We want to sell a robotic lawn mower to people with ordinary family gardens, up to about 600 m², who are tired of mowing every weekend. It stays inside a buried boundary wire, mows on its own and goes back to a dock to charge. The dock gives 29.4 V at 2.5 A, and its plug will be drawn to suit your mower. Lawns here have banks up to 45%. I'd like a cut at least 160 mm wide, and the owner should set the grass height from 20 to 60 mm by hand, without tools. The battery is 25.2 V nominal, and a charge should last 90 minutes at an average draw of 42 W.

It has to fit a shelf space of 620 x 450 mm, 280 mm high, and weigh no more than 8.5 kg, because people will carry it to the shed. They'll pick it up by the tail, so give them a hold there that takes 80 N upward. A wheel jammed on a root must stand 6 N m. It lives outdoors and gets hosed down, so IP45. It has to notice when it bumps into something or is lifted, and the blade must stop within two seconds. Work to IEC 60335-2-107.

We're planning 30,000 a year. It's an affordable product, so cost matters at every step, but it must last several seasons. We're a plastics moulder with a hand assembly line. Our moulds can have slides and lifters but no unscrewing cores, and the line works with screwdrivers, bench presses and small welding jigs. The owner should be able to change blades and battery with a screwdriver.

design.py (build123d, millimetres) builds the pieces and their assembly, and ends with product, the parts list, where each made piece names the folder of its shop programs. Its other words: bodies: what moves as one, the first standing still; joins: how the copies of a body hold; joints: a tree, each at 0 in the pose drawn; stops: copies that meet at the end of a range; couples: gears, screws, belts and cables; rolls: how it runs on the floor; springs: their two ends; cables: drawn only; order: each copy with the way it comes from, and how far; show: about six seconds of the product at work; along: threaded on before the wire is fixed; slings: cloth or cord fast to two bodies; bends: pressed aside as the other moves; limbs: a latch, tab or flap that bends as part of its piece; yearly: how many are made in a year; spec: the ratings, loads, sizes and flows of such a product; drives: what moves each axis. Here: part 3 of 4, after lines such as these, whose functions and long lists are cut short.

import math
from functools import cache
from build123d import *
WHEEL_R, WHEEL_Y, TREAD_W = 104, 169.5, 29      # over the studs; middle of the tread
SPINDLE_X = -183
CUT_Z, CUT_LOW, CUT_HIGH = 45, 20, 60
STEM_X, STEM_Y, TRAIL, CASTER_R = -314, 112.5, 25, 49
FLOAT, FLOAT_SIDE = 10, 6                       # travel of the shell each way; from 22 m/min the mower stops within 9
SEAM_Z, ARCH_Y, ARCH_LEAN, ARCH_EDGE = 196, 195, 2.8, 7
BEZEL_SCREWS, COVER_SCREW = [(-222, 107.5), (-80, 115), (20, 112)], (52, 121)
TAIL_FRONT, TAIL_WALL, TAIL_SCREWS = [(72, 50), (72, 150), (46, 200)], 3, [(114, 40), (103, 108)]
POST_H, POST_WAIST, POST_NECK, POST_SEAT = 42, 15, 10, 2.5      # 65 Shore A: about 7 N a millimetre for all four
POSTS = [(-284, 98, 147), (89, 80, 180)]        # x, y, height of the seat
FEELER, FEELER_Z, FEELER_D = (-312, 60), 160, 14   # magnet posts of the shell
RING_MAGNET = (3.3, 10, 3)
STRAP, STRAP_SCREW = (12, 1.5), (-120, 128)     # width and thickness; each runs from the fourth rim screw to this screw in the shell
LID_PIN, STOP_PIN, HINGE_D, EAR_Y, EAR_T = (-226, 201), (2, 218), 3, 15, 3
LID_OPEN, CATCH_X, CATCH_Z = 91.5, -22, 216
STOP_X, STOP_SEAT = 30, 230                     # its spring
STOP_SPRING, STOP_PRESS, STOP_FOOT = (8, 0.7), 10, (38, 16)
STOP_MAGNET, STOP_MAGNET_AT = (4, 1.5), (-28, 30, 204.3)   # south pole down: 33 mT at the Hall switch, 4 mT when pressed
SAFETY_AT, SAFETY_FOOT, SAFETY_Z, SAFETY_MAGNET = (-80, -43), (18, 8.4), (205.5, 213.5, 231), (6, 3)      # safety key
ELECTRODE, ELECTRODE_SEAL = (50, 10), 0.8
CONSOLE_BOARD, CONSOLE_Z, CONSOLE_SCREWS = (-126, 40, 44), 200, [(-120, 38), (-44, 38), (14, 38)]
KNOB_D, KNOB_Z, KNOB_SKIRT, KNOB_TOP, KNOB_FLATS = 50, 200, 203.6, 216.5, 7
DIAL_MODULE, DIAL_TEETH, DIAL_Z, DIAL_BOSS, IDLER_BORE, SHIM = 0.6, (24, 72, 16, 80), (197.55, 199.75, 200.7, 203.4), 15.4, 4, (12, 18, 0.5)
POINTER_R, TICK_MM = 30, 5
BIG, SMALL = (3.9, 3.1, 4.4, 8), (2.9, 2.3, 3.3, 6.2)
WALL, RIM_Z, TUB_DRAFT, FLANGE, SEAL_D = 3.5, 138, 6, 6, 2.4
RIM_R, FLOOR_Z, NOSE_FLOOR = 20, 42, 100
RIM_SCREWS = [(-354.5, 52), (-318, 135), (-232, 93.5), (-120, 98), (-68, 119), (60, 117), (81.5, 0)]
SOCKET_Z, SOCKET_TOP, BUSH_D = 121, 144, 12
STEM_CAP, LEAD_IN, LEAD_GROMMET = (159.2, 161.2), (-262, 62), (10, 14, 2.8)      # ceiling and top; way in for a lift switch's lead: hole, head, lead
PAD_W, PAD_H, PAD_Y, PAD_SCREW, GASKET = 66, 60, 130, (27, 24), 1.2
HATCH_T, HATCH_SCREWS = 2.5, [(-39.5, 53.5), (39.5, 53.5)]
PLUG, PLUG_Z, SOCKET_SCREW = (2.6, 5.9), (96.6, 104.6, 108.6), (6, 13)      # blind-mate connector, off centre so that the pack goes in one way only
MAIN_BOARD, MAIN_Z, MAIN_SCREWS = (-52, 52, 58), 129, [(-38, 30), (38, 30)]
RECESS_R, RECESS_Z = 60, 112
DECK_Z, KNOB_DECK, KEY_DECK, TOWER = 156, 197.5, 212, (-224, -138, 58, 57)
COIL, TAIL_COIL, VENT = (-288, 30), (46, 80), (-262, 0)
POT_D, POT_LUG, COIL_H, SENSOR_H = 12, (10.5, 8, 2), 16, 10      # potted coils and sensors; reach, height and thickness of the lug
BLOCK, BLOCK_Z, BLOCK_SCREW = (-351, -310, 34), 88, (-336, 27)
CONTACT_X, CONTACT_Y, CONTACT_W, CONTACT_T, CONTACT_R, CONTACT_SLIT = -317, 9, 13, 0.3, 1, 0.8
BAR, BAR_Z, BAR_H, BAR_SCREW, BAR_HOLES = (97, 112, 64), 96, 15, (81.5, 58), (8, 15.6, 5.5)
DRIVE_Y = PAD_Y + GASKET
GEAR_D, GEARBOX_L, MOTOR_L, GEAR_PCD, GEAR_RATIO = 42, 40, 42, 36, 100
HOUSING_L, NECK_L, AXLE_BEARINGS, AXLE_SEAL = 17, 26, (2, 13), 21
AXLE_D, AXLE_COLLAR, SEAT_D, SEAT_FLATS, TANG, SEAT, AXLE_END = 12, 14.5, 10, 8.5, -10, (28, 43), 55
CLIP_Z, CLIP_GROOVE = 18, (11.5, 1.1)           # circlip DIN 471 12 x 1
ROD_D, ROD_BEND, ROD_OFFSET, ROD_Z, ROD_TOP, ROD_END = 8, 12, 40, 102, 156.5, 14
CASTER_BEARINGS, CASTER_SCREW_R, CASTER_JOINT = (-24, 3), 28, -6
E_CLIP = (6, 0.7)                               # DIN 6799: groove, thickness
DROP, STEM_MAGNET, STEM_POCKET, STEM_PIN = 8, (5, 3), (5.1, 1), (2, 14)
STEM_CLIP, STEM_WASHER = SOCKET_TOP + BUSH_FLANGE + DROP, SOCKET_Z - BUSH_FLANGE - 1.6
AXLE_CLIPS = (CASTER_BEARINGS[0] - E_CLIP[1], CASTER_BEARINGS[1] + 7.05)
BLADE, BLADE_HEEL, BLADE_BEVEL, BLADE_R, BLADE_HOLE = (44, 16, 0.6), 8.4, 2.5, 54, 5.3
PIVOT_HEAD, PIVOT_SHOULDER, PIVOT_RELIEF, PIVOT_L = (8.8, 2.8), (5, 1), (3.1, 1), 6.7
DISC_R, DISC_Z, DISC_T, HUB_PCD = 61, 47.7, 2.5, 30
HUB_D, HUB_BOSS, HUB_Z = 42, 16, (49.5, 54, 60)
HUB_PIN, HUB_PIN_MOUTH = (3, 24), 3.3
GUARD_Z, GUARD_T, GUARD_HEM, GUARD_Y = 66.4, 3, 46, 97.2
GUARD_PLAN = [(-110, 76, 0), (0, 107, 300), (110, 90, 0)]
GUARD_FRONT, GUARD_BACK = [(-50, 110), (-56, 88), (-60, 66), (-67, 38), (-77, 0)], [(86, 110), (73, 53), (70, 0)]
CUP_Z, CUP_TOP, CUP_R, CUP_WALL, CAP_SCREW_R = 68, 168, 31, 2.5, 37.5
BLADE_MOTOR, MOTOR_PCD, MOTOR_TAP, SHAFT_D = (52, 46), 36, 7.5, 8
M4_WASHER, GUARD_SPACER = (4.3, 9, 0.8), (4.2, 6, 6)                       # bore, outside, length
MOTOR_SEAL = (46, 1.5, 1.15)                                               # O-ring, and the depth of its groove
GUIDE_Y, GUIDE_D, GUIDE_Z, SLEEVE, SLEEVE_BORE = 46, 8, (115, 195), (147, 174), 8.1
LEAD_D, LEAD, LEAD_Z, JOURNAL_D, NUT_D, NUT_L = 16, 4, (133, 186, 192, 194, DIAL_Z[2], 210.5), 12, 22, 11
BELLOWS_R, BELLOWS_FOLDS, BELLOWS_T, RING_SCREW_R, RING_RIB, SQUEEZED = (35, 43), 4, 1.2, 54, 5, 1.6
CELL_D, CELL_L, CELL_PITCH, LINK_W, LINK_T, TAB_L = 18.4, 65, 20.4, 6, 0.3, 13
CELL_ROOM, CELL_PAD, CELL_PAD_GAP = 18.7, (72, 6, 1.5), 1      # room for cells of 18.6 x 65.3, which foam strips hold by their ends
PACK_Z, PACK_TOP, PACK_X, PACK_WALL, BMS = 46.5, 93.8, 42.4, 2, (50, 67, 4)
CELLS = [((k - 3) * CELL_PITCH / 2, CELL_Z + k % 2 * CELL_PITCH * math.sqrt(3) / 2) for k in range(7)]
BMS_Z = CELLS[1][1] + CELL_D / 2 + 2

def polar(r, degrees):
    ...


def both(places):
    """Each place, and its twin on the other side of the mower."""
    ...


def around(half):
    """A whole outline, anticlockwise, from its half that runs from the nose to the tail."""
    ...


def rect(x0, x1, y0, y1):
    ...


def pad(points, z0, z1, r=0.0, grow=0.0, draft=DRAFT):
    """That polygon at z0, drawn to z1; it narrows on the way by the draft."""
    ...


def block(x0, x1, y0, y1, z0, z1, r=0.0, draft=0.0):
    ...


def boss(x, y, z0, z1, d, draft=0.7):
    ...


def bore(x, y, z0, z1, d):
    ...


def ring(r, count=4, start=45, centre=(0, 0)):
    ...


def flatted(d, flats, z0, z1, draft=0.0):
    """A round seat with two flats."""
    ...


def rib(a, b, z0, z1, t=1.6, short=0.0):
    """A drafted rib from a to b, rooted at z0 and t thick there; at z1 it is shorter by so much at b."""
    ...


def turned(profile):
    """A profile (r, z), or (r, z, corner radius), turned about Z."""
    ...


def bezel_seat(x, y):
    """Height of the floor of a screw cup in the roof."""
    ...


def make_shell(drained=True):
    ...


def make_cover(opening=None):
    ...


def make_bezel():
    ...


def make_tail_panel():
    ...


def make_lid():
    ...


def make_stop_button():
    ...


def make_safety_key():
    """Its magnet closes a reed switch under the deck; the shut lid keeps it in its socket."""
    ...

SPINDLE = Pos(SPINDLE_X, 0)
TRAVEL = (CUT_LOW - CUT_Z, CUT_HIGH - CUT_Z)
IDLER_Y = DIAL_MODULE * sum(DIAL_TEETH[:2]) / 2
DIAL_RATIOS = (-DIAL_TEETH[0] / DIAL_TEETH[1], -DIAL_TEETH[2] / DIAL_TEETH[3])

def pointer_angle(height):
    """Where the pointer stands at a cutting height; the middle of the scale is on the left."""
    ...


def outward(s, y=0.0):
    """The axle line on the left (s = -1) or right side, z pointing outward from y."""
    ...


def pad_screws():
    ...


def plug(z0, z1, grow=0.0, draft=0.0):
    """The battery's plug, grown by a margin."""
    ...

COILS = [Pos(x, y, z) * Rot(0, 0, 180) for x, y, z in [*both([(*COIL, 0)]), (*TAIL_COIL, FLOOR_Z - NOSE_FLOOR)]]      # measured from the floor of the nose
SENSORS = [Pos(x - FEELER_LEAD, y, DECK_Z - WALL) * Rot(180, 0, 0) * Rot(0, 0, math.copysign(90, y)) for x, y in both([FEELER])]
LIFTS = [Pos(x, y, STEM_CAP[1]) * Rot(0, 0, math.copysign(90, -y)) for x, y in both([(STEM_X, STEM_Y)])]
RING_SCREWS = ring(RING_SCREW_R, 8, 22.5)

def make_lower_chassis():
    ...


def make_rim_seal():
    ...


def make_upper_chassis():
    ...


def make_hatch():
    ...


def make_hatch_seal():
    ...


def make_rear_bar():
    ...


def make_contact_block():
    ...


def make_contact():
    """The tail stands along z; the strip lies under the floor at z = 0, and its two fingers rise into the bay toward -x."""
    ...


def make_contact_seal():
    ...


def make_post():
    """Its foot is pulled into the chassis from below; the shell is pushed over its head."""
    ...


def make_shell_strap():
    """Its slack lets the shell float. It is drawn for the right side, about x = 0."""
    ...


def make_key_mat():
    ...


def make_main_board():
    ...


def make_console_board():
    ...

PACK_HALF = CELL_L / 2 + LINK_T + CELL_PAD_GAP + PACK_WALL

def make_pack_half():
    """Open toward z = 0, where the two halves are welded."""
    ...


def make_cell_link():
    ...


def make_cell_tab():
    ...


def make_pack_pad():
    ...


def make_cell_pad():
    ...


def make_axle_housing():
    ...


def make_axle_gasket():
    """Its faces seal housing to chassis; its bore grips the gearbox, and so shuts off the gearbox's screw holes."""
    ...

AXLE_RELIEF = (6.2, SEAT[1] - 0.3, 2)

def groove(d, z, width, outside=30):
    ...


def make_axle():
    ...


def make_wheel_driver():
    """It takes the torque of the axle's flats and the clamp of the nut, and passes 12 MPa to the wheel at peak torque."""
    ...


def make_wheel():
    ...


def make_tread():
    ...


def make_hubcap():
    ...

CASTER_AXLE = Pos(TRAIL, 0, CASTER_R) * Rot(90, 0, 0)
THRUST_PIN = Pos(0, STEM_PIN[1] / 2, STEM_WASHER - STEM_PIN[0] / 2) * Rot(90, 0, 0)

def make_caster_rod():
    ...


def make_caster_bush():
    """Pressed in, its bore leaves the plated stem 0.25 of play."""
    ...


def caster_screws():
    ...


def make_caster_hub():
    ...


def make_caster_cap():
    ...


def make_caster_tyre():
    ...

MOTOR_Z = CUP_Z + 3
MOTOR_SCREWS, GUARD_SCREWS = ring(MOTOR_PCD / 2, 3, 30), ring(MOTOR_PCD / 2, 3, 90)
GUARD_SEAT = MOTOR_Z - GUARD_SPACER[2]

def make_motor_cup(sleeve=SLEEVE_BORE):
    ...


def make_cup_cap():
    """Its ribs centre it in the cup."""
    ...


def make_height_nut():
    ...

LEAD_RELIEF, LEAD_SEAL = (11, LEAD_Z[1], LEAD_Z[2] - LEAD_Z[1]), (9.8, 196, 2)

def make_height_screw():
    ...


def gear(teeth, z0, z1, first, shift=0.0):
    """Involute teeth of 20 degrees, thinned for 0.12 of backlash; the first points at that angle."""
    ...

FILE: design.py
def make_knob():
    r, seat = KNOB_D / 2, LEAD_Z[-1]
    with BuildPart() as knob:
        add(turned([(0, KNOB_SKIRT), (8.2, KNOB_SKIRT), (8.4, KNOB_TOP - 2.4), (r - 2.8, KNOB_TOP - 2.4, 1), (r - 2.4, KNOB_SKIRT), (r, KNOB_SKIRT), (r - 0.5, KNOB_TOP, 3), (0, KNOB_TOP)]))
        add([rib(polar(r - 1.5, a), polar(r + 1.2, a), KNOB_SKIRT, KNOB_TOP - 3, 2.4, 0.6) for a in range(0, 360, 20)] + [gear(DIAL_TEETH[0], DIAL_Z[2], KNOB_SKIRT, 90)])
        add([flatted(SEAT_D + 0.15, KNOB_FLATS + 0.15, seat, KNOB_Z, -0.6), bore(0, 0, seat, KNOB_TOP, 4.5), boss(0, 0, seat + 2.4, KNOB_TOP + 1, 10.4, -2)], mode=Mode.SUBTRACT)
    return knob.part


def make_idler(drilled=True):
    """The knob's hub and skirt keep it on its post."""
    (_, wheel, pinion, _), (low, _, step, top) = DIAL_TEETH, DIAL_Z
    with BuildPart() as idler:
        add([gear(wheel, step, top, 270 + 180 / wheel), gear(pinion, low, step, 270, 0.3)])
        add(bore(0, 0, low, top, IDLER_BORE) if drilled else boss(0, 0, low, step, IDLER_BORE - 0.6), mode=Mode.SUBTRACT)
    return idler.part


def make_pointer():
    teeth, (low, top, _, _) = DIAL_TEETH[3], DIAL_Z
    with BuildPart() as pointer:
        add([gear(teeth, low, top, 90 + 180 / teeth, -0.3), Rot(0, 0, pointer_angle(CUT_Z)) * pad([(POINTER_R - 9, -3.6), (POINTER_R, -0.6), (POINTER_R, 0.6), (POINTER_R - 9, 3.6)], low, top, draft=0)])
        add(bore(0, 0, low, top, DIAL_BOSS + 0.2), mode=Mode.SUBTRACT)
    return pointer.part


def make_bellows():
    (small, large), t = BELLOWS_R, BELLOWS_T
    low, high = GUARD_Z + 3, RECESS_Z - 5
    folds = [((small, large)[k % 2], low + (high - low) * k / (2 * BELLOWS_FOLDS)) for k in range(2 * BELLOWS_FOLDS + 1)]
    with BuildPart() as bellows:
        add(turned([(26, GUARD_Z - 0.2), (small + t - 0.6, GUARD_Z - 0.2), *((r + t, z, 1) for r, z in folds), (small + t + 2, RECESS_Z - 1.8), (49, RECESS_Z - 1.8), (49, RECESS_Z + 0.2),
                    (small + 1, RECESS_Z + 0.2), *((r - t, z, 1) for r, z in folds[::-1]), (small - t - 0.4, GUARD_Z + 1.8), (26, GUARD_Z + 1.8)]))
    return bellows.part


def make_bellows_ring():
    """A channel, stiff enough to squeeze the bellows' flange evenly between its screws."""
    z = RECESS_Z - SQUEEZED
    face, rim = z - 2.2, z - 2.2 - RING_RIB
    with BuildPart() as clamp:
        add(turned([(45, rim), (46.8, rim), (47, face), (RECESS_R - 2.7, face), (RECESS_R - 2.5, rim), (RECESS_R - 0.7, rim), (RECESS_R - 0.9, RECESS_Z), (50, RECESS_Z), (49.9, z), (45.2, z)]))
        add([boss(x, y, face, RECESS_Z, SMALL[2] + 0.1) for x, y in RING_SCREWS], mode=Mode.SUBTRACT)
    return clamp.part


def bowl(depth=0.0):
    """The guard before its ends are trimmed."""
    body = pad(around(GUARD_PLAN), GUARD_HEM - 4, GUARD_Z - depth, grow=-depth * 1.15, draft=30)
    return body.fillet(16 - depth, [e for e in body.edges().group_by(Axis.Z)[-1] if abs(e.center().Y) > 1])


def make_guard():
    with BuildPart() as guard:
        add(bowl().cut(bowl(GUARD_T)))
        with BuildSketch(Plane.XY.offset(GUARD_HEM)):
            with BuildLine():
                front, back = (Spline(*((x, -y) for x, y in half), *half[-2::-1]) for half in (GUARD_FRONT, GUARD_BACK))
                Line(front @ 0, back @ 0)
                Line(front @ 1, back @ 1)
            make_face()
        extrude(amount=30, dir=(0, 0, 1), mode=Mode.INTERSECT)
        add(block(-120, 120, -GUARD_Y, GUARD_Y, GUARD_HEM, GUARD_Z + 1), mode=Mode.INTERSECT)
        # seat for the cup, stiffening ring and ribs
        add([boss(0, 0, GUARD_Z - 1, CUP_Z, 51.6), groove(2 * 48, GUARD_Z - 1, 4, 2 * 49.6)] + [rib(polar(49, a), polar(r, a), GUARD_Z - 1, GUARD_Z + 3, 1.6, 10) for a, r in ((45, 85), (90, 81), (135, 76), (225, 76), (270, 81), (315, 85))])
        # holes for its own screws, whose steel spacers take the clamping force, and room for the motor's
        add([boss(0, 0, GUARD_HEM, CUP_Z, 22)] + [bore(x, y, GUARD_HEM, CUP_Z, GUARD_SPACER[1] + 0.2) for x, y in GUARD_SCREWS]
            + [boss(x, y, z, GUARD_HEM, M4_WASHER[1] + 0.6, -0.6) for places, z in ((GUARD_SCREWS, GUARD_SEAT), (MOTOR_SCREWS, CUP_Z)) for x, y in places], mode=Mode.SUBTRACT)
    return guard.part


CROSS_HOLE = Pos(0, 0, (HUB_Z[1] + HUB_Z[2]) / 2) * Rot(0, 0, 45) * Rot(0, 90, 0)


def make_hub():
    tip, face, top = HUB_Z
    with BuildPart() as hub:
        add(turned([(SHAFT_D / 2, tip), (HUB_BOSS / 2 - 0.5, tip), (HUB_BOSS / 2, tip + 0.5), (HUB_BOSS / 2, face), (HUB_D / 2, face), (HUB_D / 2, top), (SHAFT_D / 2, top)]))
        add([bore(x, y, face, top, 4) for x, y in ring(HUB_PCD / 2, start=0)], mode=Mode.SUBTRACT)
        # a pin through hub and shaft carries the torque and holds the disc up
        d, length = HUB_PIN
        add([CROSS_HOLE * bore(0, 0, -HUB_D, HUB_D, d)] + [CROSS_HOLE * bore(0, 0, s * length / 2, s * HUB_D, HUB_PIN_MOUTH) for s in (-1, 1)], mode=Mode.SUBTRACT)
    return hub.part


def make_disc():
    face, seat = HUB_Z[1], CUT_Z + PIVOT_SHOULDER[1]
    with BuildPart() as disc:
        add(turned([(HUB_BOSS / 2 + 0.1, face - 3), (21, face - 3, 3), (28, DISC_Z, 4), (DISC_R - 0.05, DISC_Z, 0.8), (DISC_R, DISC_Z + DISC_T), (28.6, DISC_Z + DISC_T, 2), (21.8, face), (HUB_BOSS / 2 + 0.1, face)]))
        add([Rot(0, 0, a) * block(BLADE_R - 8, DISC_R - 1.8, -7.5, 7.5, DISC_Z + 0.5, seat, 1, 3) for a in range(0, 360, 90)]
            + [boss(x, y, DISC_Z + 1, seat + 7.5, 10.4) for x, y in ring(BLADE_R, start=0)])
        add([bore(x, y, seat, seat + 8, 5) for x, y in ring(BLADE_R, start=0)] + [bore(x, y, face - 3, face, 4.4) for x, y in ring(HUB_PCD / 2, start=0)], mode=Mode.SUBTRACT)
    return disc.part


def make_blade():
    length, width, t = BLADE
    with BuildPart() as blade:
        with BuildSketch():
            with Locations((length / 2 - BLADE_HEEL, 0)):
                RectangleRounded(length, width, 0.5)
            Circle(BLADE_HOLE / 2, mode=Mode.SUBTRACT)
        extrude(amount=t)
        add(Plane.YZ * pad([(-width / 2, 0), (width / 2, 0), (width / 2 - 2 * BLADE_BEVEL, 2 * t), (2 * BLADE_BEVEL - width / 2, 2 * t)], -length, length, draft=0), mode=Mode.INTERSECT)
    return blade.part


def pivot_profile():
    """(r, z) of the blade screw; the blade lies on z = 0."""
    (head, high), (shoulder, step) = PIVOT_HEAD, PIVOT_SHOULDER
    return [(0, -high), (head / 2 - 1.2, -high), (head / 2, 1.2 - high), (head / 2, 0), (shoulder / 2, 0), (shoulder / 2, step), (1.775, step), (1.775, step + PIVOT_L), (0, step + PIVOT_L)]


PIVOT_SOCKET = (4.4, 1, 1.8)      # cross recess: length and width of its arms, depth


def make_blade_screw():
    with BuildPart() as screw:
        add(turned(pivot_profile()))
        add(bore(0, 0, PIVOT_SHOULDER[1], PIVOT_SHOULDER[1] + PIVOT_L, 4))
        add(groove(PIVOT_RELIEF[0], PIVOT_SHOULDER[1], PIVOT_RELIEF[1]), mode=Mode.SUBTRACT)
        with BuildSketch(Plane.XY.offset(-PIVOT_HEAD[1])):
            for angle in (0, 90):
                Rectangle(*PIVOT_SOCKET[:2], rotation=angle)
        extrude(amount=PIVOT_SOCKET[2], mode=Mode.SUBTRACT)
    return screw.part


# ================================================================ bought parts
def revolved(profile, *cuts):
    with BuildPart() as part:
        add(turned(profile))
        if cuts:
            add(list(cuts), mode=Mode.SUBTRACT)
    return part.part


def make_tube(inside, outside, length, z=0.0):
    return revolved(rect(inside / 2, outside / 2, z, z + length))


def hexagon(across_flats, z0, z1):
    return pad(ring(across_flats / math.sqrt(3), 6, 0), z0, z1, draft=0)


@cache
def make_tapping_screw(d, length):
    head, high = round(1.9 * d, 1), 0.83 * d
    recess = [Rot(0, 0, a) * block(-0.45 * d, 0.45 * d, -0.4, 0.4, 0.4 * high, high) for a in (0, 90)]
    return revolved([(0, -length), (0.1 * d, -length), (d / 2, 0.8 * d - length), (d / 2, 0), (head / 2, 0), (head / 2, 0.58 * high), (head / 3, high), (0, high)], *recess)


@cache
def make_button_screw(d, length):
    head, high = 1.9 * d, 0.55 * d
    return revolved([(0, -length), (0.39 * d, -length), (d / 2, 0.12 * d - length), (d / 2, 0), (head / 2, 0), (head / 2, 0.15 * high), (0.42 * head, 0.62 * high, d / 2), (0.2 * head, high), (0, high)],
                    hexagon(0.63 * d, 0.4 * high, high))


def make_pan_screw():
    recess = [Rot(0, 0, a) * block(-2.1, 2.1, -0.45, 0.45, 1.2, 3.1) for a in (0, 90)]
    return revolved([(0, -8), (1.55, -8), (2, -7.5), (2, 0), (4, 0), (4, 1.4), (2.45, 3.1), (0, 3.1)], *recess)


def make_countersunk_screw():
    recess = [Rot(0, 0, a) * block(-1.4, 1.4, -0.35, 0.35, -1.2, 0) for a in (0, 90)]
    return revolved([(0, -10), (0.1, -10), (1.5, -6.4), (1.5, -1.5), (3, 0), (0, 0)], *recess)


def make_spring_pin(d, length):
    """As it sits, a little larger than its hole."""
    return revolved([(0.3 * d, 0), (0.45 * d, 0), (d / 2 + 0.02, 0.2 * d), (d / 2 + 0.02, length - 0.2 * d), (0.45 * d, length), (0.3 * d, length)])


def make_lock_nut():
    with BuildPart() as nut:
        add([hexagon(13, 0, 6.8), boss(0, 0, 6.8, 9.2, 12.2, 20)])
        add(bore(0, 0, 0, 10, 8), mode=Mode.SUBTRACT)
    return nut.part


def make_e_clip():
    return revolved(rect(E_CLIP[0] / 2, 6, 0, E_CLIP[1]), pad([(0, -2.2), (7, -3.4), (7, 3.4), (0, 2.2)], -1, 2, draft=0))


def make_circlip():
    return revolved(rect(CLIP_GROOVE[0] / 2, 7.3, 0, 1), block(0, 9, -0.8, 0.8, -1, 2))


def make_lip_seal(shaft, outside, width):
    r = outside / 2
    return revolved([(shaft / 2 - 0.1, 0), (shaft / 2 + 1.2, 0), (shaft / 2 + 1.6, width - 1.2), (r - 1.2, width - 1.2), (r - 1.2, 0), (r, 0), (r, width), (shaft / 2 + 0.5, width), (shaft / 2 - 0.1, 1)])


def make_o_ring(inside, cord):
    with BuildPart() as o_ring:
        Torus((inside + cord) / 2, cord / 2)
    return o_ring.part


def make_rod(d, length, edge=0.2):
    return revolved([(0, 0), (d / 2 - edge, 0), (d / 2, edge), (d / 2, length - edge), (d / 2 - edge, length), (0, length)])


def make_gearbox():
    r = GEAR_D / 2
    return revolved([(4.2, -GEARBOX_L), (r, -GEARBOX_L), (r, 0), (11, 0), (11, AXLE_BEARINGS[0]), (8.1, AXLE_BEARINGS[0]), (8.1, -9), (16.2, -9), (16.2, 3.8 - GEARBOX_L), (4.2, 3.8 - GEARBOX_L)],
                    *(bore(x, y, 0, -7, 3) for x, y in ring(GEAR_PCD / 2)))


def make_gearbox_output():
    return revolved([(0, 11 - GEARBOX_L), (4.1, 11 - GEARBOX_L), (4.1, 4 - GEARBOX_L), (16, 4 - GEARBOX_L), (16, -9.2), (8, -9.2), (8, 0), (0, 0)], flatted(SEAT_D + 0.06, SEAT_FLATS + 0.06, TANG - 1, 1))


def make_stator(d, length, rotor, shaft, *cuts, pilot_d=0):
    """The case of a brushless motor with its winding; its face is z = 0."""
    nose = [(pilot_d / 2, 0), (pilot_d / 2, 1.5), (shaft / 2 + 0.05, 1.5)] if pilot_d else [(shaft / 2 + 0.05, 0)]
    return revolved([(0, -length), (d / 2 - 1.5, -length), (d / 2, 1.5 - length), (d / 2, 0), *nose, (shaft / 2 + 0.05, -9), (rotor / 2 + 0.4, -9), (rotor / 2 + 0.4, 9 - length),
                     (shaft / 2 + 0.05, 9 - length), (shaft / 2 + 0.05, 3 - length), (0, 3 - length)], *cuts)


def make_rotor(length, rotor, shaft, tip, *cuts):
    return revolved([(0, 3.2 - length), (shaft / 2, 3.2 - length), (shaft / 2, 9.2 - length), (rotor / 2, 9.2 - length), (rotor / 2, -9.2), (shaft / 2, -9.2), (shaft / 2, tip - 0.4), (shaft / 2 - 0.4, tip), (0, tip)], *cuts)


def make_wheel_rotor():
    with BuildPart() as rotor:
        add([make_rotor(MOTOR_L, 20, 5, 10), bore(0, 0, 4.2, 10.9, 8)])      # with its sun pinion
    return rotor.part


def make_cell():
    r = CELL_D / 2
    return revolved([(0, 0), (r - 0.4, 0), (r, 0.5), (r, 63.3), (r - 0.4, 63.8), (3.3, 63.8), (3.3, CELL_L), (0, CELL_L)])


def make_protection_board():
    with BuildPart() as board:
        Box(*BMS, align=(Align.CENTER, Align.CENTER, Align.MIN))
        add(plug(BMS[2], PLUG_Z[1] - 0.5 - BMS_Z))
    return board.part


def make_battery_socket():
    mouth, lugs, top = PLUG_Z
    with BuildPart() as socket:
        add([plug(mouth, top, 2.5), block(SOCKET_SCREW[0] - 3.5, SOCKET_SCREW[0] + 3.5, -SOCKET_SCREW[1] - 3.5, SOCKET_SCREW[1] + 3.5, lugs, lugs + 2.5, 3)])
        add([plug(mouth, lugs), plug(mouth, mouth + 1.5, 1.5, 45)] + [bore(x, y, lugs, top, SMALL[2]) for x, y in both([SOCKET_SCREW])], mode=Mode.SUBTRACT)
    return socket.part


def make_potted(high):
    """A coil or sensor in its case, with a lug for one screw."""
    reach, z, t = POT_LUG
    with BuildPart() as case:
        add([make_rod(POT_D, high, 0.5), block(0, reach + 3.3, -3.3, 3.3, z, z + t, 3)])
        add(bore(reach, 0, z, z + t, SMALL[2]), mode=Mode.SUBTRACT)
    return case.part


def make_breather():
    """Its head lies on z = 0; the membrane closes the top of its bore."""
    return revolved([(2, -WALL - 3), (3.6, -WALL - 3), (4.8, -WALL - 0.6), (4.8, -WALL), (4.4, -WALL), (4.4, 0), (6.5, 0), (6.5, 3, 1), (0, 3), (0, 2.5), (2, 2.5)])


def make_lead_grommet():
    """Its head lies on z = 0. It is moulded onto the lead, which fills it."""
    hole, head, _ = LEAD_GROMMET
    r = hole / 2
    return revolved([(0, -WALL - 3), (r - 0.4, -WALL - 3), (r + 0.8, -WALL - 0.6), (r + 0.8, -WALL), (r + 0.4, -WALL), (r + 0.4, 0), (head / 2, 0), (head / 2, 2, 1), (3, 2), (2.4, 4), (0, 4)])


def make_stop_spring():
    return make_tube(STOP_SPRING[0] - 2 * STOP_SPRING[1], STOP_SPRING[0], STOP_SEAT - KEY_DECK)


# ================================================================ places
def down(x, y, z):
    """A screw or ring that is put in from below."""
    return Pos(x, y, z) * Rot(180, 0, 0)


SIDES = (-1, 1)
DRIVES = [outward(s, DRIVE_Y) for s in SIDES]
WHEELS = [outward(s, WHEEL_Y) for s in SIDES]
STEMS = [Pos(x, y) for x, y in both([(STEM_X, STEM_Y)])]
CASTERS = [stem * CASTER_AXLE for stem in STEMS]
PIVOTS = [SPINDLE * Rot(0, 0, a) * Pos(BLADE_R, 0, CUT_Z) for a in range(0, 360, 90)]


def cell_end(k, s, angle):
    """A strip on the end of cell k, on side s, pointing at that angle."""
    return Pos(CELLS[k][0], s * (CELL_L + LINK_T) / 2 + LINK_T / 2, CELLS[k][1]) * Rot(90, 0, 0) * Rot(0, 0, angle)


if __name__ == "__main__":
    housing, gasket, axle, wheel, tread, hubcap = make_axle_housing(), make_axle_gasket(), make_axle(), make_wheel(), make_tread(), make_hubcap()
    rod, bush, caster_hub, caster_cap, tyre = make_caster_rod(), make_caster_bush(), make_caster_hub(), make_caster_cap(), make_caster_tyre()
    gearbox, output = make_gearbox(), make_gearbox_output()
    wheel_motor, wheel_rotor = make_stator(GEAR_D, MOTOR_L, 20, 5), make_wheel_rotor()
    blade_motor = make_stator(*BLADE_MOTOR, 24, SHAFT_D, *(bore(x, y, 0, -MOTOR_TAP, 4) for x, y in MOTOR_SCREWS + GUARD_SCREWS), pilot_d=22)
    blade_rotor = make_rotor(BLADE_MOTOR[1], 24, SHAFT_D - 0.02, MOTOR_Z - HUB_Z[0], down(0, 0, MOTOR_Z) * CROSS_HOLE * bore(0, 0, -SHAFT_D, SHAFT_D, HUB_PIN[0]))
    inner_6801, outer_6801, inner_608, outer_608 = make_tube(12, 14.9, 5), make_tube(15, 21, 5), make_tube(8, 12.5, 7), make_tube(12.6, 22, 7)
    e_clip, circlip, washer, nut = make_e_clip(), make_circlip(), make_tube(8.4, 16, 1.6), make_lock_nut()
    blade, blade_screw, insert, post, contact = make_blade(), make_blade_screw(), make_tube(4, 5, 6, -6), make_post(), make_contact()
    pack_half, cell, link, tab, foam, cell_pad = make_pack_half(), make_cell(), make_cell_link(), make_cell_tab(), make_pack_pad(), make_cell_pad()
    stop_magnet, ring_magnet, coil, sensor = make_rod(*STOP_MAGNET), make_tube(*RING_MAGNET), make_potted(COIL_H), make_potted(SENSOR_H)
    guide, hinge_pin, driver, electrode_seal = make_rod(GUIDE_D, 80, 0.6), make_tube(HINGE_D - 0.8, HINGE_D, 40), make_wheel_driver(), make_tube(2.9, 7, 1)
    axle_seal, lug = make_lip_seal(AXLE_D, 22, 5), Pos(POT_LUG[0], 0, POT_LUG[1] + POT_LUG[2])
    thrust_pin, stem_magnet, lift_switch, lead_grommet = make_spring_pin(*STEM_PIN), make_rod(*STEM_MAGNET), make_potted(SENSOR_H), make_lead_grommet()
    m4_washer, spacer, m4_short, m4_long = make_tube(*M4_WASHER), make_tube(*GUARD_SPACER), make_button_screw(4, 10), make_button_screw(4, 12)
    big, small, m3 = make_tapping_screw(3.9, 13), make_tapping_screw(2.9, 9.5), make_button_screw(3, 8)
    assembly = Compound(children=[
        make_lower_chassis(),  # Lower chassis-1
        make_upper_chassis(),  # Upper chassis-1
        make_rim_seal(),  # Rim seal-1
        make_rear_bar(),  # Rear bar-1
        *[Pos(x, y, RIM_Z + WALL + STRAP[1] * ((x, abs(y)) == RIM_SCREWS[3])) * big for x, y in both(RIM_SCREWS)],  # Rim screw
        *[Pos(x, y, RIM_Z + WALL) * make_tapping_screw(3.9, 19) for x, y in both([BAR_SCREW])],  # Bar screw
        make_hatch(),  # Battery hatch-1
        make_hatch_seal(),  # Hatch seal-1
        *[down(x, y, FLOOR_Z + 0.6) * small for x, y in both(HATCH_SCREWS)],  # Hatch screw
        *[Rot(0, 0, a) * Rot(90, 0, 0) * pack_half for a in (0, 180)],  # Pack half
        *[Rot(0, 0, a) * Rot(90, 0, 0) * Pos(0, z, PACK_HALF - PACK_WALL - CELL_PAD[2]) * cell_pad for a in (0, 180) for _, z in CELLS[:2]],  # Cell pad
        *[Pos(x, (1, -1)[k % 2] * -CELL_L / 2, z) * Rot((-90, 90)[k % 2], 0, 0) * cell for k, (x, z) in enumerate(CELLS)],  # Cell
        *[cell_end(k, (1, -1)[k % 2], (60, -60)[k % 2]) * link for k in range(6)],  # Cell link
        *[cell_end(k, s, a) * tab for k, s, a in ((0, -1, 125), (6, 1, 55))],  # Cell tab
        Pos(0, 0, BMS_Z) * make_protection_board(),  # Protection board-1
        make_battery_socket(),  # Battery socket-1
        *[Pos(x, y, PLUG_Z[1] + 2.5) * small for x, y in both([SOCKET_SCREW])],  # Socket screw
        *[Rot(0, 0, a) * Pos(0, 0, PACK_TOP - 0.45) * foam for a in (0, 180)],  # Pack pad
        Pos(0, 0, MAIN_Z) * make_main_board(),  # Main board-1
        Pos(0, 0, CONSOLE_Z - 1.6) * make_console_board(),  # Console board-1
        *[Pos(x, y, MAIN_Z + 1.6) * small for x, y in both(MAIN_SCREWS)],  # Board screw
        *[down(x, y, CONSOLE_Z - 1.6) * small for x, y in both(CONSOLE_SCREWS)],  # Console screw
        make_key_mat(),  # Key mat-1
        *[Pos(x, y, KEY_DECK + ELECTRODE_SEAL) * make_tapping_screw(2.9, 13) for x, y in both([ELECTRODE])],  # Rain electrode
        *[Pos(x, y, KEY_DECK - 0.1) * electrode_seal for x, y in both([ELECTRODE])],  # Electrode seal
        Pos(*VENT, DECK_Z) * make_breather(),  # Breather-1
        *[Pos(0, 0, NOSE_FLOOR + WALL) * at * coil for at in COILS],  # Wire coil
        *[Pos(0, 0, NOSE_FLOOR + WALL) * at * lug * small for at in COILS],  # Coil screw
        *[at * sensor for at in SENSORS],  # Hall sensor
        *[at * lug * small for at in SENSORS],  # Sensor screw
        *[at * lift_switch for at in LIFTS],  # Lift switch
        *[at * lug * small for at in LIFTS],  # Switch screw
        *[Pos(x, y, DECK_Z) * lead_grommet for x, y in both([LEAD_IN])],  # Lead grommet
        make_contact_block(),  # Contact block-1
        *[Pos(CONTACT_X, s * CONTACT_Y, NOSE_FLOOR) * contact for s in SIDES],  # Charging contact
        make_contact_seal(),  # Contact seal-1
        *[down(x, y, NOSE_FLOOR - 2.5) * small for x, y in both([BLOCK_SCREW])],  # Block screw
        *[at * housing for at in DRIVES],  # Axle housing
        *[at * Pos(0, 0, -GASKET - 0.15) * gasket for at in DRIVES],  # Axle gasket
        *[at * Pos(x, y, WALL) * big for at in DRIVES for x, y in pad_screws()],  # Housing screw
        *[at * gearbox for at in DRIVES],  # Gearbox
        *[at * output for at in DRIVES],  # Gearbox output
        *[at * Pos(0, 0, -GEARBOX_L) * wheel_motor for at in DRIVES],  # Wheel motor
        *[at * Pos(0, 0, -GEARBOX_L) * wheel_rotor for at in DRIVES],  # Wheel motor rotor
        *[at * Pos(x, y, WALL) * m3 for at in DRIVES for x, y in ring(GEAR_PCD / 2)],  # Gearbox screw
        *[at * axle for at in DRIVES],  # Axle
        *[at * Pos(0, 0, z) * inner_6801 for at in DRIVES for z in AXLE_BEARINGS],  # Axle bearing inner
        *[at * Pos(0, 0, z) * outer_6801 for at in DRIVES for z in AXLE_BEARINGS],  # Axle bearing outer
        *[at * Pos(0, 0, CLIP_Z + 0.05) * circlip for at in DRIVES],  # Circlip
        *[at * Pos(0, 0, AXLE_SEAL) * axle_seal for at in DRIVES],  # Axle seal
        *[at * driver for at in WHEELS],  # Wheel driver
        *[at * wheel for at in WHEELS],  # Drive wheel
        *[at * tread for at in WHEELS],  # Tread
        *[at * hubcap for at in WHEELS],  # Hubcap
        *[at * Pos(0, 0, SEAT[1]) * washer for at in DRIVES],  # Wheel washer
        *[at * Pos(0, 0, SEAT[1] + 1.6) * nut for at in DRIVES],  # Wheel nut
        *[at * rod for at in STEMS],  # Caster rod
        *[at * end * bush for at in STEMS for end in (Pos(0, 0, SOCKET_Z), down(0, 0, SOCKET_TOP))],  # Caster bush
        *[at * THRUST_PIN * thrust_pin for at in STEMS],  # Thrust pin
        *[at * Pos(0, 0, STEM_WASHER) * washer for at in STEMS],  # Stem washer
        *[at * Pos(0, 0, STEM_CLIP) * e_clip for at in STEMS],  # Stem clip
        *[at * Pos(0, 0, ROD_TOP - STEM_POCKET[1]) * stem_magnet for at in STEMS],  # Stem magnet
        *[at * Pos(0, 0, z) * e_clip for at in CASTERS for z in AXLE_CLIPS],  # Caster clip
        *[at * Pos(0, 0, z) * inner_608 for at in CASTERS for z in CASTER_BEARINGS],  # Caster bearing inner
        *[at * Pos(0, 0, z) * outer_608 for at in CASTERS for z in CASTER_BEARINGS],  # Caster bearing outer
        *[at * caster_hub for at in CASTERS],  # Caster hub
        *[at * caster_cap for at in CASTERS],  # Caster cap
        *[at * tyre for at in CASTERS],  # Caster tyre
        *[at * Pos(x, y, CASTER_JOINT + 2.4) * small for at in CASTERS for x, y in caster_screws()],  # Caster screw
        *[Pos(x, y, GUIDE_Z[0]) * guide for x, y in both([(SPINDLE_X, GUIDE_Y)])],  # Guide rod
        SPINDLE * make_motor_cup(),  # Motor cup-1
        SPINDLE * make_cup_cap(),  # Cup cap-1
        *[SPINDLE * Pos(x, y, CUP_TOP + 3) * small for x, y in ring(CAP_SCREW_R)],  # Cap screw
        SPINDLE * down(0, 0, MOTOR_Z) * blade_motor,  # Blade motor-1

        SPINDLE * down(0, 0, MOTOR_Z) * blade_rotor,  # Blade motor rotor-1
        SPINDLE * Pos(0, 0, MOTOR_Z - MOTOR_SEAL[2] / 2) * make_o_ring(*MOTOR_SEAL[:2]),  # Motor seal-1
        SPINDLE * Pos(0, 0, CUP_Z - 5) * make_lip_seal(SHAFT_D, 16, 5),  # Spindle seal-1
        *[SPINDLE * down(x, y, CUP_Z) * m4_washer for x, y in MOTOR_SCREWS],  # Motor washer
        *[SPINDLE * down(x, y, CUP_Z - M4_WASHER[2]) * m4_short for x, y in MOTOR_SCREWS],  # Motor screw
        SPINDLE * Pos(0, 0, CUP_TOP - NUT_L) * make_height_nut(),  # Height nut-1
        SPINDLE * make_height_screw(),  # Height screw-1
        SPINDLE * Pos(0, 0, LEAD_SEAL[1] + 1) * make_o_ring(9.5, 1.5),  # Knob seal-1
        SPINDLE * make_pointer(),  # Height pointer-1
        SPINDLE * make_tube(SHIM[0] + 0.1, *SHIM[1:], KNOB_Z),  # Knob shim-1
        SPINDLE * Pos(0, IDLER_Y) * make_idler(),  # Idler-1
        SPINDLE * make_knob(),  # Height knob-1
        SPINDLE * Pos(0, 0, LEAD_Z[-1] + 2.4) * make_pan_screw(),  # Knob screw-1
        SPINDLE * make_bellows(),  # Bellows-1
        SPINDLE * make_bellows_ring(),  # Bellows ring-1
        *[SPINDLE * down(x, y, RECESS_Z - SQUEEZED - 2.2) * small for x, y in RING_SCREWS],  # Ring screw
        SPINDLE * make_guard(),  # Blade guard-1
        *[SPINDLE * Pos(x, y, GUARD_SEAT) * spacer for x, y in GUARD_SCREWS],  # Guard spacer
        *[SPINDLE * down(x, y, GUARD_SEAT) * m4_washer for x, y in GUARD_SCREWS],  # Guard washer
        *[SPINDLE * down(x, y, GUARD_SEAT - M4_WASHER[2]) * m4_long for x, y in GUARD_SCREWS],  # Guard screw
        SPINDLE * make_hub(),  # Disc hub-1
        SPINDLE * CROSS_HOLE * Pos(0, 0, -HUB_PIN[1] / 2) * make_spring_pin(*HUB_PIN),  # Hub pin-1
        SPINDLE * make_disc(),  # Blade disc-1
        *[SPINDLE * down(x, y, HUB_Z[1] - 3) * m4_washer for x, y in ring(HUB_PCD / 2, start=0)],  # Disc washer
        *[SPINDLE * down(x, y, HUB_Z[1] - 3 - M4_WASHER[2]) * m4_short for x, y in ring(HUB_PCD / 2, start=0)],  # Disc screw
        *[at * down(0, 0, PIVOT_SHOULDER[1]) * insert for at in PIVOTS],  # Insert
        *[at * blade for at in PIVOTS],  # Blade
        *[at * blade_screw for at in PIVOTS],  # Blade screw
        make_lid(),  # Console lid-1
        make_stop_button(),  # Stop button-1
        *[Pos(x, 20, z) * Rot(90, 0, 0) * hinge_pin for x, z in (LID_PIN, STOP_PIN)],  # Hinge pin
        Pos(CATCH_X, 0, CATCH_Z) * make_rod(6, 3),  # Catch magnet-1
        Pos(CATCH_X, 0, CATCH_Z) * make_countersunk_screw(),  # Catch screw-1
        *[Pos(at) * stop_magnet for at in both([STOP_MAGNET_AT])],  # Stop magnet
        Pos(STOP_X, 0, KEY_DECK) * make_stop_spring(),  # Stop spring-1
        make_safety_key(),  # Safety key-1
        Pos(*SAFETY_AT, SAFETY_Z[0]) * make_rod(*SAFETY_MAGNET),  # Key magnet-1
        *[Pos(x, y, z) * post for x, y, z in both(POSTS)],  # Shell post
        *[Pos(STRAP_SCREW[0], 0) * Rot(0, 0, a) * make_shell_strap() for a in (180, 0)],  # Shell strap
        *[down(x, y, SEAM_Z - STRAP[1]) * big for x, y in both([STRAP_SCREW])],  # Strap screw
        make_shell(),  # Shell-1
        make_cover(),  # Top cover-1
        make_bezel(),  # Bezel-1
        make_tail_panel(),  # Tail panel-1
        *[down(x, y, bezel_seat(x, y) - POST_SEAT) * small for x, y in both([*BEZEL_SCREWS, COVER_SCREW])],  # Trim screw
        *[down(x, y, SEAM_Z - 2.55) * big for x, y in both(TAIL_SCREWS)],  # Tail screw
        *[Pos(x, y, FEELER_Z) * ring_magnet for x, y in both([FEELER])],  # Shell magnet
        *[down(x, y, FEELER_Z) * small for x, y in both([FEELER])],  # Magnet screw
    ])


# ================================================================ product
def made(material, finish, **more):
    return {"material": material, "finish": finish, **more}


def copies(name, *numbers):
    """Name-1 to Name-n for one number, else those that are listed."""
    return [f"{name}-{k}" for k in (range(1, numbers[0] + 1) if len(numbers) == 1 else numbers)]


def put(names, way=None, travel=None):
    return {"put": [names] if isinstance(names, str) else names, **({"from": way, "travel": travel} if way else {})}


def thread(male, d, pitch, start, end):
    return {"male": male, "d": d, "pitch": pitch, "from": list(start), "to": list(end)}


GREY, DARK, BLACK, YELLOW, RED, RUBBER = "#68686a plastic", "#58585a plastic", "#2c2c2e plastic", "#fbb616 plastic", "#d9262e plastic", "#2a2a2b rubber"
GEARMOTOR = "brushless motor 42 mm, 24 V 15 W, Hall sensors, with planetary gearbox 100:1"
BLADE_DRIVE = "brushless motor 52 mm, 24 V 50 W, 2850 rpm, Hall sensors, two ball bearings, six M4 holes, cross-drilled shaft"
UP, DOWN = [0, 0, 1], [0, 0, -1]

MADE = {
    "Shell": made("PP", GREY), "Top cover": made("ASA", YELLOW), "Bezel": made("ASA", DARK), "Tail panel": made("PP", GREY),
    "Console lid": made("PC", "#353537 plastic"), "Stop button": made("ASA", RED), "Safety key": made("ASA", RED), "Key mat": made("silicone", "clear"),
    "Lower chassis": made("PP-GF30", DARK), "Upper chassis": made("PP-GF30", "#434345 plastic"), "Rim seal": made("rubber EPDM", RUBBER),
    "Battery hatch": made("PP-GF30", DARK), "Hatch seal": made("rubber EPDM", RUBBER), "Rear bar": made("PP-GF30", DARK),
    "Contact block": made("PA6-GF30", DARK), "Charging contact": made("phosphor bronze", "gold", flexible=True), "Contact seal": made("TPE", RUBBER),
    "Shell post": made("rubber NR", RUBBER),
    "Pack half": made("PC-ABS V0", BLACK), "Cell link": made("steel DC01", "nickel"), "Cell tab": made("steel DC01", "nickel"), "Pack pad": made("foam", "dark grey foam"),
    "Cell pad": made("foam", "dark grey foam"), "Idler": made("acetal (POM)", BLACK), "Height pointer": made("PA6", RED),
    "Main board": made("FR4", "green"), "Console board": made("FR4", "green"), "Stop spring": made("stainless steel 304", "stainless steel"),
    "Axle housing": made("PA6-GF30", DARK), "Axle gasket": made("rubber EPDM", RUBBER),
    "Axle": made("stainless steel 303", "stainless steel", threads=[thread(True, 8, 1.25, (0, 0, AXLE_RELIEF[1] + AXLE_RELIEF[2]), (0, 0, AXLE_END))]),
    "Wheel driver": made("sintered stainless steel", "stainless steel"),
    "Drive wheel": made("PP", "#3a3a3c plastic"), "Tread": made("TPE", "#38383a rubber"), "Hubcap": made("ASA", YELLOW),
    "Caster rod": made("structural steel S355", "zinc steel"), "Caster bush": made("acetal (POM)", BLACK), "Caster hub": made("PP", "#3e3e40 plastic"),
    "Caster cap": made("PP", "#3e3e40 plastic"), "Caster tyre": made("TPE", RUBBER),
    "Motor cup": made("PA6-GF30", BLACK), "Cup cap": made("PA6-GF30", BLACK), "Height knob": made("ASA", YELLOW),
    "Height nut": made("brass C360", "brass"), "Height screw": made("aluminium 6061-T6", "aluminium"),
    "Bellows": made("rubber EPDM", RUBBER), "Bellows ring": made("PP-GF30", DARK), "Blade guard": made("PP-GF30", DARK),
    "Disc hub": made("aluminium 6061-T6", "aluminium"), "Blade disc": made("PA6-GF30", "#4c4c4e plastic"), "Blade": made("stainless steel 420", "stainless steel"),
    "Blade screw": made("stainless steel 304", "stainless steel", threads=[thread(True, 4, 0.7, (0, 0, PIVOT_SHOULDER[1] + PIVOT_RELIEF[1]), (0, 0, PIVOT_SHOULDER[1] + PIVOT_L))]),
}
STANDARD = {
    "TAPPING 3.9x13": ["Rim screw", "Housing screw", "Tail screw", "Strap screw"], "TAPPING 3.9x19": ["Bar screw"], "WOOD 3x10": ["Catch screw"],
    "TAPPING 2.9x9.5": ["Hatch screw", "Board screw", "Console screw", "Block screw", "Caster screw", "Cap screw", "Ring screw", "Trim screw",
                        "Socket screw", "Coil screw", "Sensor screw", "Switch screw", "Magnet screw"],
    "ISO7380 M3x8": ["Gearbox screw"], "ISO7045 M4x8": ["Knob screw"], "ISO7380 M4x10": ["Motor screw", "Disc screw"], "ISO7380 M4x12": ["Guard screw"],
    "ISO7089 M4": ["Motor washer", "Guard washer", "Disc washer"], "MAGNET 5x3": ["Stem magnet"],
    "ISO7040 M8": ["Wheel nut"], "ISO7089 M8": ["Wheel washer", "Stem washer"], "DIN6799 6": ["Stem clip", "Caster clip"], "INSERT M4x6": ["Insert"],
    "ISO2338 8x80": ["Guide rod"], "ORING 9.5x1.5": ["Knob seal"], "ORING 46x1.5": ["Motor seal"], "MAGNET 4x1.5": ["Stop magnet"], "MAGNET 6x3": ["Catch magnet", "Key magnet"],
}
# Screws and clips that stand in the wet
RUSTPROOF = {**dict.fromkeys(("Gearbox screw", "Motor screw", "Guard screw", "Disc screw"), {"finish": "zinc steel"}), **dict.fromkeys(("Stem clip", "Caster clip"), {"finish": "stainless steel"})}
UNITS = {
    "Gearbox": {"bought": GEARMOTOR, "finish": "steel", "material": "steel", "grams": 150, "threads": [thread(False, 3, 0.5, (x, y, 0), (x, y, -7)) for x, y in ring(GEAR_PCD / 2)]},
    "Gearbox output": {"bought": GEARMOTOR, "finish": "steel", "material": "steel", "grams": 100},
    "Wheel motor": {"bought": GEARMOTOR, "finish": "zinc steel", "material": "steel", "grams": 195},
    "Wheel motor rotor": {"bought": GEARMOTOR, "finish": "steel", "material": "steel", "grams": 55},
    "Blade motor": {"bought": BLADE_DRIVE, "finish": "aluminium", "material": "steel", "grams": 340, "threads": [thread(False, 4, 0.7, (x, y, 0), (x, y, -MOTOR_TAP)) for x, y in MOTOR_SCREWS + GUARD_SCREWS]},
    "Blade motor rotor": {"bought": BLADE_DRIVE, "finish": "steel", "material": "steel", "grams": 100},
    **{f"{place} bearing {part}": {"bought": f"ball bearing {name}", "finish": "steel", "material": "steel", "grams": grams * share}
       for place, name, grams in (("Axle", "6801-2RS, 12 x 21 x 5", 6), ("Caster", "608-2RS, 8 x 22 x 7", 12)) for part, share in (("inner", 0.3), ("outer", 0.7))},
    "Cell": {"bought": "lithium-ion cell 18650, 3.6 V 3.5 Ah, rated for charging at 2.5 A, steel can", "finish": "#3f8f5a plastic", "material": "steel", "grams": 49},
    "Circlip": {"bought": "circlip DIN 471 12 x 1", "finish": "blackened steel", "material": "spring steel", "grams": 0.5, "flexible": True},
    "Axle seal": {"bought": "radial lip seal 12 x 22 x 5", "finish": RUBBER, "material": "rubber NBR", "grams": 2.5},
    "Spindle seal": {"bought": "radial lip seal 8 x 16 x 5", "finish": RUBBER, "material": "rubber NBR", "grams": 1.5},
    "Protection board": {"bought": "7S lithium-ion protection module 25.2 V 10 A with balancing, thermistor and 3-pole blade plug", "finish": "green", "material": "FR4", "grams": 20},
    "Battery socket": {"bought": "3-pole blind-mate battery socket 15 A, with two lugs and leads", "finish": BLACK, "material": "PBT", "grams": 4},
    "Rain electrode": {"bought": "TAPPING 2.9x13", "finish": "stainless steel"},
    "Electrode seal": {"bought": "EPDM sealing washer 2.9 x 7 x 1", "finish": RUBBER, "material": "rubber EPDM", "grams": 0.05},
    "Breather": {"bought": "push-in vent for an 8 mm hole, silicone with PTFE membrane", "finish": RUBBER, "material": "silicone", "grams": 0.8},
    "Hinge pin": {"bought": "coiled spring pin ISO 8751 3 x 40, stainless", "finish": "stainless steel", "material": "stainless spring steel 301", "grams": 1, "flexible": True},
    "Hub pin": {"bought": "coiled spring pin ISO 8750 3 x 24, stainless", "finish": "stainless steel", "material": "stainless spring steel 301", "grams": 0.9, "flexible": True},
    "Thrust pin": {"bought": "coiled spring pin ISO 8750 2 x 14, stainless", "finish": "stainless steel", "material": "stainless spring steel 301", "grams": 0.25, "flexible": True},
    "Guard spacer": {"bought": "spacer 4.2 x 6 x 6, stainless", "finish": "stainless steel", "material": "stainless steel 304", "grams": 0.7},
    "Knob shim": {"bought": "shim ring DIN 988 12 x 18 x 0.5, stainless", "finish": "stainless steel", "material": "stainless steel 304", "grams": 0.55},
    "Lift switch": {"bought": "potted Hall switch 3.3 V, on at 35 mT and off at 25, 12 x 10, with lug and lead", "finish": BLACK, "material": "PBT", "grams": 2},
    "Lead grommet": {"bought": "sealing grommet for a 10 mm hole, moulded onto the lift switch's lead", "finish": RUBBER, "material": "TPE", "grams": 0.9},
    "Shell magnet": {"bought": "NdFeB ring magnet 10 x 3.3 x 3, nickel plated", "finish": "nickel", "material": "steel", "grams": 1.6},
    "Shell strap": {"bought": "polyamide webbing 12 x 1.5 x 90, with a stainless eyelet 4.4 at each end", "finish": BLACK, "material": "PA6", "grams": 3},
    "Wire coil": {"bought": "potted ferrite pick-up coil 100 mH, 12 x 16, with lug and lead", "finish": BLACK, "material": "ferrite", "grams": 4},
    "Hall sensor": {"bought": "potted linear Hall sensor 3.3 V, 12 x 10, with lug and lead", "finish": BLACK, "material": "PBT", "grams": 2},
}


def drive_steps(k):
    """A wheel drive is built aside, then screwed to the chassis; k is 1 on the left and 2 on the right."""
    out, inward, a, b = [0, 2 * k - 3, 0], [0, 3 - 2 * k, 0], 2 * k - 1, 2 * k
    four = range(4 * k - 3, 4 * k + 1)
    # No press force passes the balls: the inboard bearing goes onto the axle by its inner ring, and with the axle into the housing by its outer ring;
    # a sleeve then presses both rings of the outboard bearing at once, while the axle's collar and the housing stand on the anvil.
    return [{"group": f"axle {k}", "steps": [put(f"Axle-{k}"), put([f"Axle bearing inner-{a}", f"Axle bearing outer-{a}"], out, 60)]},
        {"group": f"drive {k}", "steps": [
        put(f"Axle housing-{k}"), put(f"@axle {k}", inward, 60), put([f"Axle bearing inner-{b}", f"Axle bearing outer-{b}"], out, 45),
        put(f"Circlip-{k}", out, 42), put(f"Axle seal-{k}", out, 40),
        put([f"Gearbox-{k}", f"Gearbox output-{k}", f"Wheel motor-{k}", f"Wheel motor rotor-{k}"], inward, 20), put(copies("Gearbox screw", *four), out, 40),
        put(f"Axle gasket-{k}", inward, 90)]},
        put(f"@drive {k}", out, 100), put(copies("Housing screw", *four), out, 40)]


def caster_steps(k):
    a, b, rod_side, cap_side = 2 * k - 1, 2 * k, [0, 1, 0], [0, -1, 0]
    return [{"group": f"caster wheel {k}", "steps": [
        put(f"Caster hub-{k}"), put([f"Caster bearing inner-{a}", f"Caster bearing outer-{a}"], rod_side, 12), put([f"Caster bearing inner-{b}", f"Caster bearing outer-{b}"], cap_side, 20)]},
        {"group": f"caster {k}", "steps": [
            put(f"Caster rod-{k}"), put(f"Caster clip-{a}", [-1, 0, 0], 15), put(f"@caster wheel {k}", cap_side, 50), put(f"Caster clip-{b}", [-1, 0, 0], 12),
            put(f"Caster tyre-{k}", cap_side, 45), put(f"Caster cap-{k}", cap_side, 35), put(copies("Caster screw", *range(3 * k - 2, 3 * k + 1)), cap_side, 45),
            put(f"Thrust pin-{k}", cap_side, 15), put(f"Stem washer-{k}", UP, 45), put(f"Stem magnet-{k}", UP, 10)]},
        put(f"Caster bush-{a}", DOWN, 15), put(f"Caster bush-{b}", UP, 15), put(f"@caster {k}", DOWN, 70), put(f"Stem clip-{k}", [-1, 0, 0], 15)]


def wheel_steps(k):
    out = [0, 2 * k - 3, 0]
    # the wheel is injection moulded round its driver, and the tread round the wheel
    return [{"group": f"wheel {k}", "steps": [put(f"Wheel driver-{k}"), put(f"Drive wheel-{k}", out, 30), {"put": [f"Tread-{k}"], "in_place": "poured"}]}, put(f"@wheel {k}", out, 45),
            put(f"Wheel washer-{k}", out, 20), put(f"Wheel nut-{k}", out, 20), put(f"Hubcap-{k}", out, 30)]


ORDER = [
    put("Lower chassis-1"), put(copies("Guide rod", 2), UP, 40), put(copies("Wire coil", 3), UP, 95), put(copies("Coil screw", 3), UP, 95),
    put("Battery socket-1", UP, 50), put(copies("Socket screw", 2), UP, 45),
    # the seal is moulded round the contacts, and the cap round the nut; neither is pushed on
    {"group": "contacts", "steps": [put("Contact seal-1"), put(copies("Charging contact", 2), DOWN, 20)]}, put("@contacts", DOWN, 25), put("Contact block-1", DOWN, 25), put(copies("Block screw", 2), DOWN, 25),
    {"group": "cap", "steps": [put("Height nut-1"), put("Cup cap-1", UP, 15)]},
    {"group": "carrier", "steps": [put("Motor cup-1"), put("Spindle seal-1", DOWN, 10), put("Motor seal-1", UP, 105), put(["Blade motor-1", "Blade motor rotor-1"], UP, 125),
                                   put(copies("Motor washer", 3), DOWN, 25), put(copies("Motor screw", 3), DOWN, 25), put("@cap", UP, 20), put(copies("Cap screw", 4), UP, 15)]},
    put("@carrier", UP, 150), put("Bellows-1", DOWN, 70), put("Bellows ring-1", DOWN, 70), put(copies("Ring screw", 8), DOWN, 70),
    put("Blade guard-1", DOWN, 30), put(copies("Guard spacer", 3), DOWN, 30), put(copies("Guard washer", 3), DOWN, 30), put(copies("Guard screw", 3), DOWN, 30),
    put("Disc hub-1", DOWN, 20), put("Hub pin-1", [1, 1, 0], 35),
    *drive_steps(1), *drive_steps(2), *caster_steps(1), *caster_steps(2),
    put("Main board-1", UP, 30), put(copies("Board screw", 4), UP, 20), put("Rim seal-1", UP, 70),
    {"group": "stop button", "steps": [put("Stop button-1"), put(copies("Stop magnet", 2), DOWN, 10)]},
    {"group": "lid", "steps": [put("Console lid-1"), put("Catch magnet-1", DOWN, 10)]},
    {"group": "height screw", "steps": [put("Height screw-1"), put("Knob seal-1", UP, 20)]},
    {**put("@height screw", UP, 36), "lead": LEAD, "at": [SPINDLE_X, 0, CUP_TOP]},
    {"group": "top", "steps": [
        put("Upper chassis-1"), put("Key mat-1", DOWN, 90), put("Console board-1", DOWN, 75), put(copies("Console screw", 6), DOWN, 75), put(copies("Hall sensor", 2), DOWN, 25),
        put(copies("Sensor screw", 2), DOWN, 25), put("Breather-1", UP, 12), put(copies("Electrode seal", 2), UP, 10),
        put(copies("Rain electrode", 2), UP, 20), put("Catch screw-1", UP, 15), put("Stop spring-1", UP, 10), put("@stop button", UP, 30), put("Hinge pin-2", [0, -1, 0], 90),
        put(copies("Shell post", 4), UP, 20), put(copies("Lift switch", 2), UP, 15), put(copies("Switch screw", 2), UP, 15), put(copies("Lead grommet", 2), UP, 12)]},
    put("@top", UP, 90), put(copies("Shell strap", 2), UP, 20), put(copies("Rim screw", 13), UP, 20), put("Rear bar-1", DOWN, 45), put(copies("Bar screw", 2), UP, 25),
    put("Height pointer-1", UP, 20), put("Knob shim-1", UP, 20), put("Idler-1", UP, 20), put("Height knob-1", UP, 20), put("Knob screw-1", UP, 15),
    {"group": "safety key", "steps": [put("Safety key-1"), put("Key magnet-1", DOWN, 10)]}, put("@safety key", UP, 15), put("@lid", UP, 30), put("Hinge pin-1", [0, -1, 0], 80),
    # the cells are welded and wired in a jig, open at both ends, before they go into the case
    {"group": "string", "steps": [put(copies("Cell", 7)), put(["Cell link-2", "Cell link-4", "Cell link-6", "Cell tab-1"], [0, -1, 0], 10),
                                  put(["Cell link-1", "Cell link-3", "Cell link-5", "Cell tab-2"], [0, 1, 0], 10)]},
    {"group": "case lid", "steps": [put("Pack half-2"), put(copies("Cell pad", 3, 4), [0, -1, 0], 40)]},
    {"group": "cells", "steps": [put("Pack half-1"), put(copies("Cell pad", 2), [0, 1, 0], 40), put("@string", [0, 1, 0], 40), put("Protection board-1", [0, 1, 0], 40),
                                 put("@case lid", [0, 1, 0], 40), put(copies("Pack pad", 2), UP, 10)]},
    {"group": "hatch", "steps": [put("Battery hatch-1"), put("Hatch seal-1", UP, 10)]}, put("@cells", DOWN, 70), put("@hatch", DOWN, 15), put(copies("Hatch screw", 4), DOWN, 15),
    {"group": "disc", "steps": [put("Blade disc-1"), put(copies("Insert", 4), DOWN, 10), put(copies("Blade", 4), DOWN, 10), put(copies("Blade screw", 4), DOWN, 15)]},
    put("@disc", DOWN, 20), put(copies("Disc washer", 4), DOWN, 20), put(copies("Disc screw", 4), DOWN, 20), *wheel_steps(1), *wheel_steps(2),
    {"group": "body", "steps": [put("Shell-1"), put(copies("Shell magnet", 2), DOWN, 20), put(copies("Magnet screw", 2), DOWN, 20),
                                put("Top cover-1", UP, 150), put("Bezel-1", UP, 60), put(copies("Trim screw", 8), DOWN, 20),
                                put("Tail panel-1", DOWN, 20), put(copies("Tail screw", 4), DOWN, 20)]},
    put("@body", UP, 220), put(copies("Strap screw", 2), DOWN, 160),
]

BODIES = {
    "chassis": ["Lower chassis-1"],
    "shell": ["Shell-1", "Top cover-1", "Bezel-1", "Tail panel-1", *copies("Trim screw", 8), *copies("Tail screw", 4), *copies("Shell magnet", 2), *copies("Magnet screw", 2), *copies("Strap screw", 2)],
    "lid": ["Console lid-1", "Catch magnet-1"], "stop button": ["Stop button-1", *copies("Stop magnet", 2)],
    "knob": ["Height screw-1", "Height knob-1", "Knob screw-1", "Knob seal-1"], "idler": ["Idler-1"], "pointer": ["Height pointer-1"], "safety key": ["Safety key-1", "Key magnet-1"],
    "carrier": ["Motor cup-1", "Cup cap-1", "Height nut-1", "Blade motor-1", "Motor seal-1", "Spindle seal-1", "Blade guard-1", *copies("Cap screw", 4),
                *(copy for name in ("Motor washer", "Motor screw", "Guard spacer", "Guard washer", "Guard screw") for copy in copies(name, 3))],
    "disc": ["Blade motor rotor-1", "Disc hub-1", "Hub pin-1", "Blade disc-1", *copies("Disc washer", 4), *copies("Disc screw", 4), *copies("Insert", 4), *copies("Blade screw", 4)],
    **{f"blade {k}": [f"Blade-{k}"] for k in range(1, 5)},
}
JOINTS = [
    {"name": "height knob", "type": "hinge", "on": "chassis", "moves": "knob", "at": [SPINDLE_X, 0, KNOB_Z], "axis": UP, "range": [-TRAVEL[1] * 360 / LEAD, -TRAVEL[0] * 360 / LEAD],
     "holds_by": ["Knob seal-1", "Upper chassis-1"]},
    {"name": "idler", "type": "hinge", "on": "chassis", "moves": "idler", "at": [SPINDLE_X, IDLER_Y, KNOB_Z], "axis": UP},
    {"name": "pointer", "type": "hinge", "on": "chassis", "moves": "pointer", "at": [SPINDLE_X, 0, DIAL_Z[0]], "axis": UP},
    {"name": "cutting height", "type": "slide", "on": "chassis", "moves": "carrier", "at": [SPINDLE_X, 0, CUP_TOP], "axis": UP, "range": list(TRAVEL)},
    {"name": "spindle", "type": "hinge", "on": "carrier", "moves": "disc", "at": [SPINDLE_X, 0, MOTOR_Z], "axis": UP},
    *({"name": f"blade {k}", "type": "hinge", "on": "disc", "moves": f"blade {k}", "at": list(at.position), "axis": UP} for k, at in enumerate(PIVOTS, 1)),
    # the shell also gives sideways and upward, and all four posts bend alike
    {"name": "shell float", "type": "slide", "on": "chassis", "moves": "shell", "at": [POSTS[0][0], -POSTS[0][1], POSTS[0][2] + POST_H / 2], "axis": [1, 0, 0], "range": [-FLOAT, FLOAT], "flexes": "Shell post-1"},
    # shut, the lid is held by its magnet on the catch screw; open, it leans past centre on its stop
    {"name": "lid", "type": "hinge", "on": "chassis", "moves": "lid", "at": [LID_PIN[0], 0, LID_PIN[1]], "axis": [0, -1, 0], "range": [0, LID_OPEN], "holds_by": "hand"},
    {"name": "stop", "type": "hinge", "on": "chassis", "moves": "stop button", "at": [STOP_PIN[0], 0, STOP_PIN[1]], "axis": [0, 1, 0], "range": [0, STOP_PRESS]},
    {"name": "safety key", "type": "slide", "on": "chassis", "moves": "safety key", "at": [*SAFETY_AT, SAFETY_Z[0]], "axis": UP, "range": [0, 12], "comes_out": True, "after": {"lid": LID_OPEN}},
]
COUPLES = [{"follows": "cutting height", "drive": "height knob", "ratio": -LEAD / 360, "between": ["Height nut-1", "Height screw-1"]},
           {"follows": "idler", "drive": "height knob", "ratio": DIAL_RATIOS[0], "between": ["Idler-1", "Height knob-1"]},
           {"follows": "pointer", "drive": "idler", "ratio": DIAL_RATIOS[1], "between": ["Height pointer-1", "Idler-1"]}]
# The spindle gives 0.059 N m an ampere of crest current up to its bridge's limit of 3.25 A, and makes a crest of 20.3 V at 2850 rpm. A wheel gives 0.045 N m an ampere
# up to 1.9 A, times 100, at 72% efficiency, and makes 18.4 V at 22 m/min; a slope of 45% asks 2 N m of it.
MOTORS = [{"joint": "spindle", "by": ["Blade motor-1", "Blade motor rotor-1"], "rated": 0.13, "peak": 0.19, "speed": 2850 * 6}]
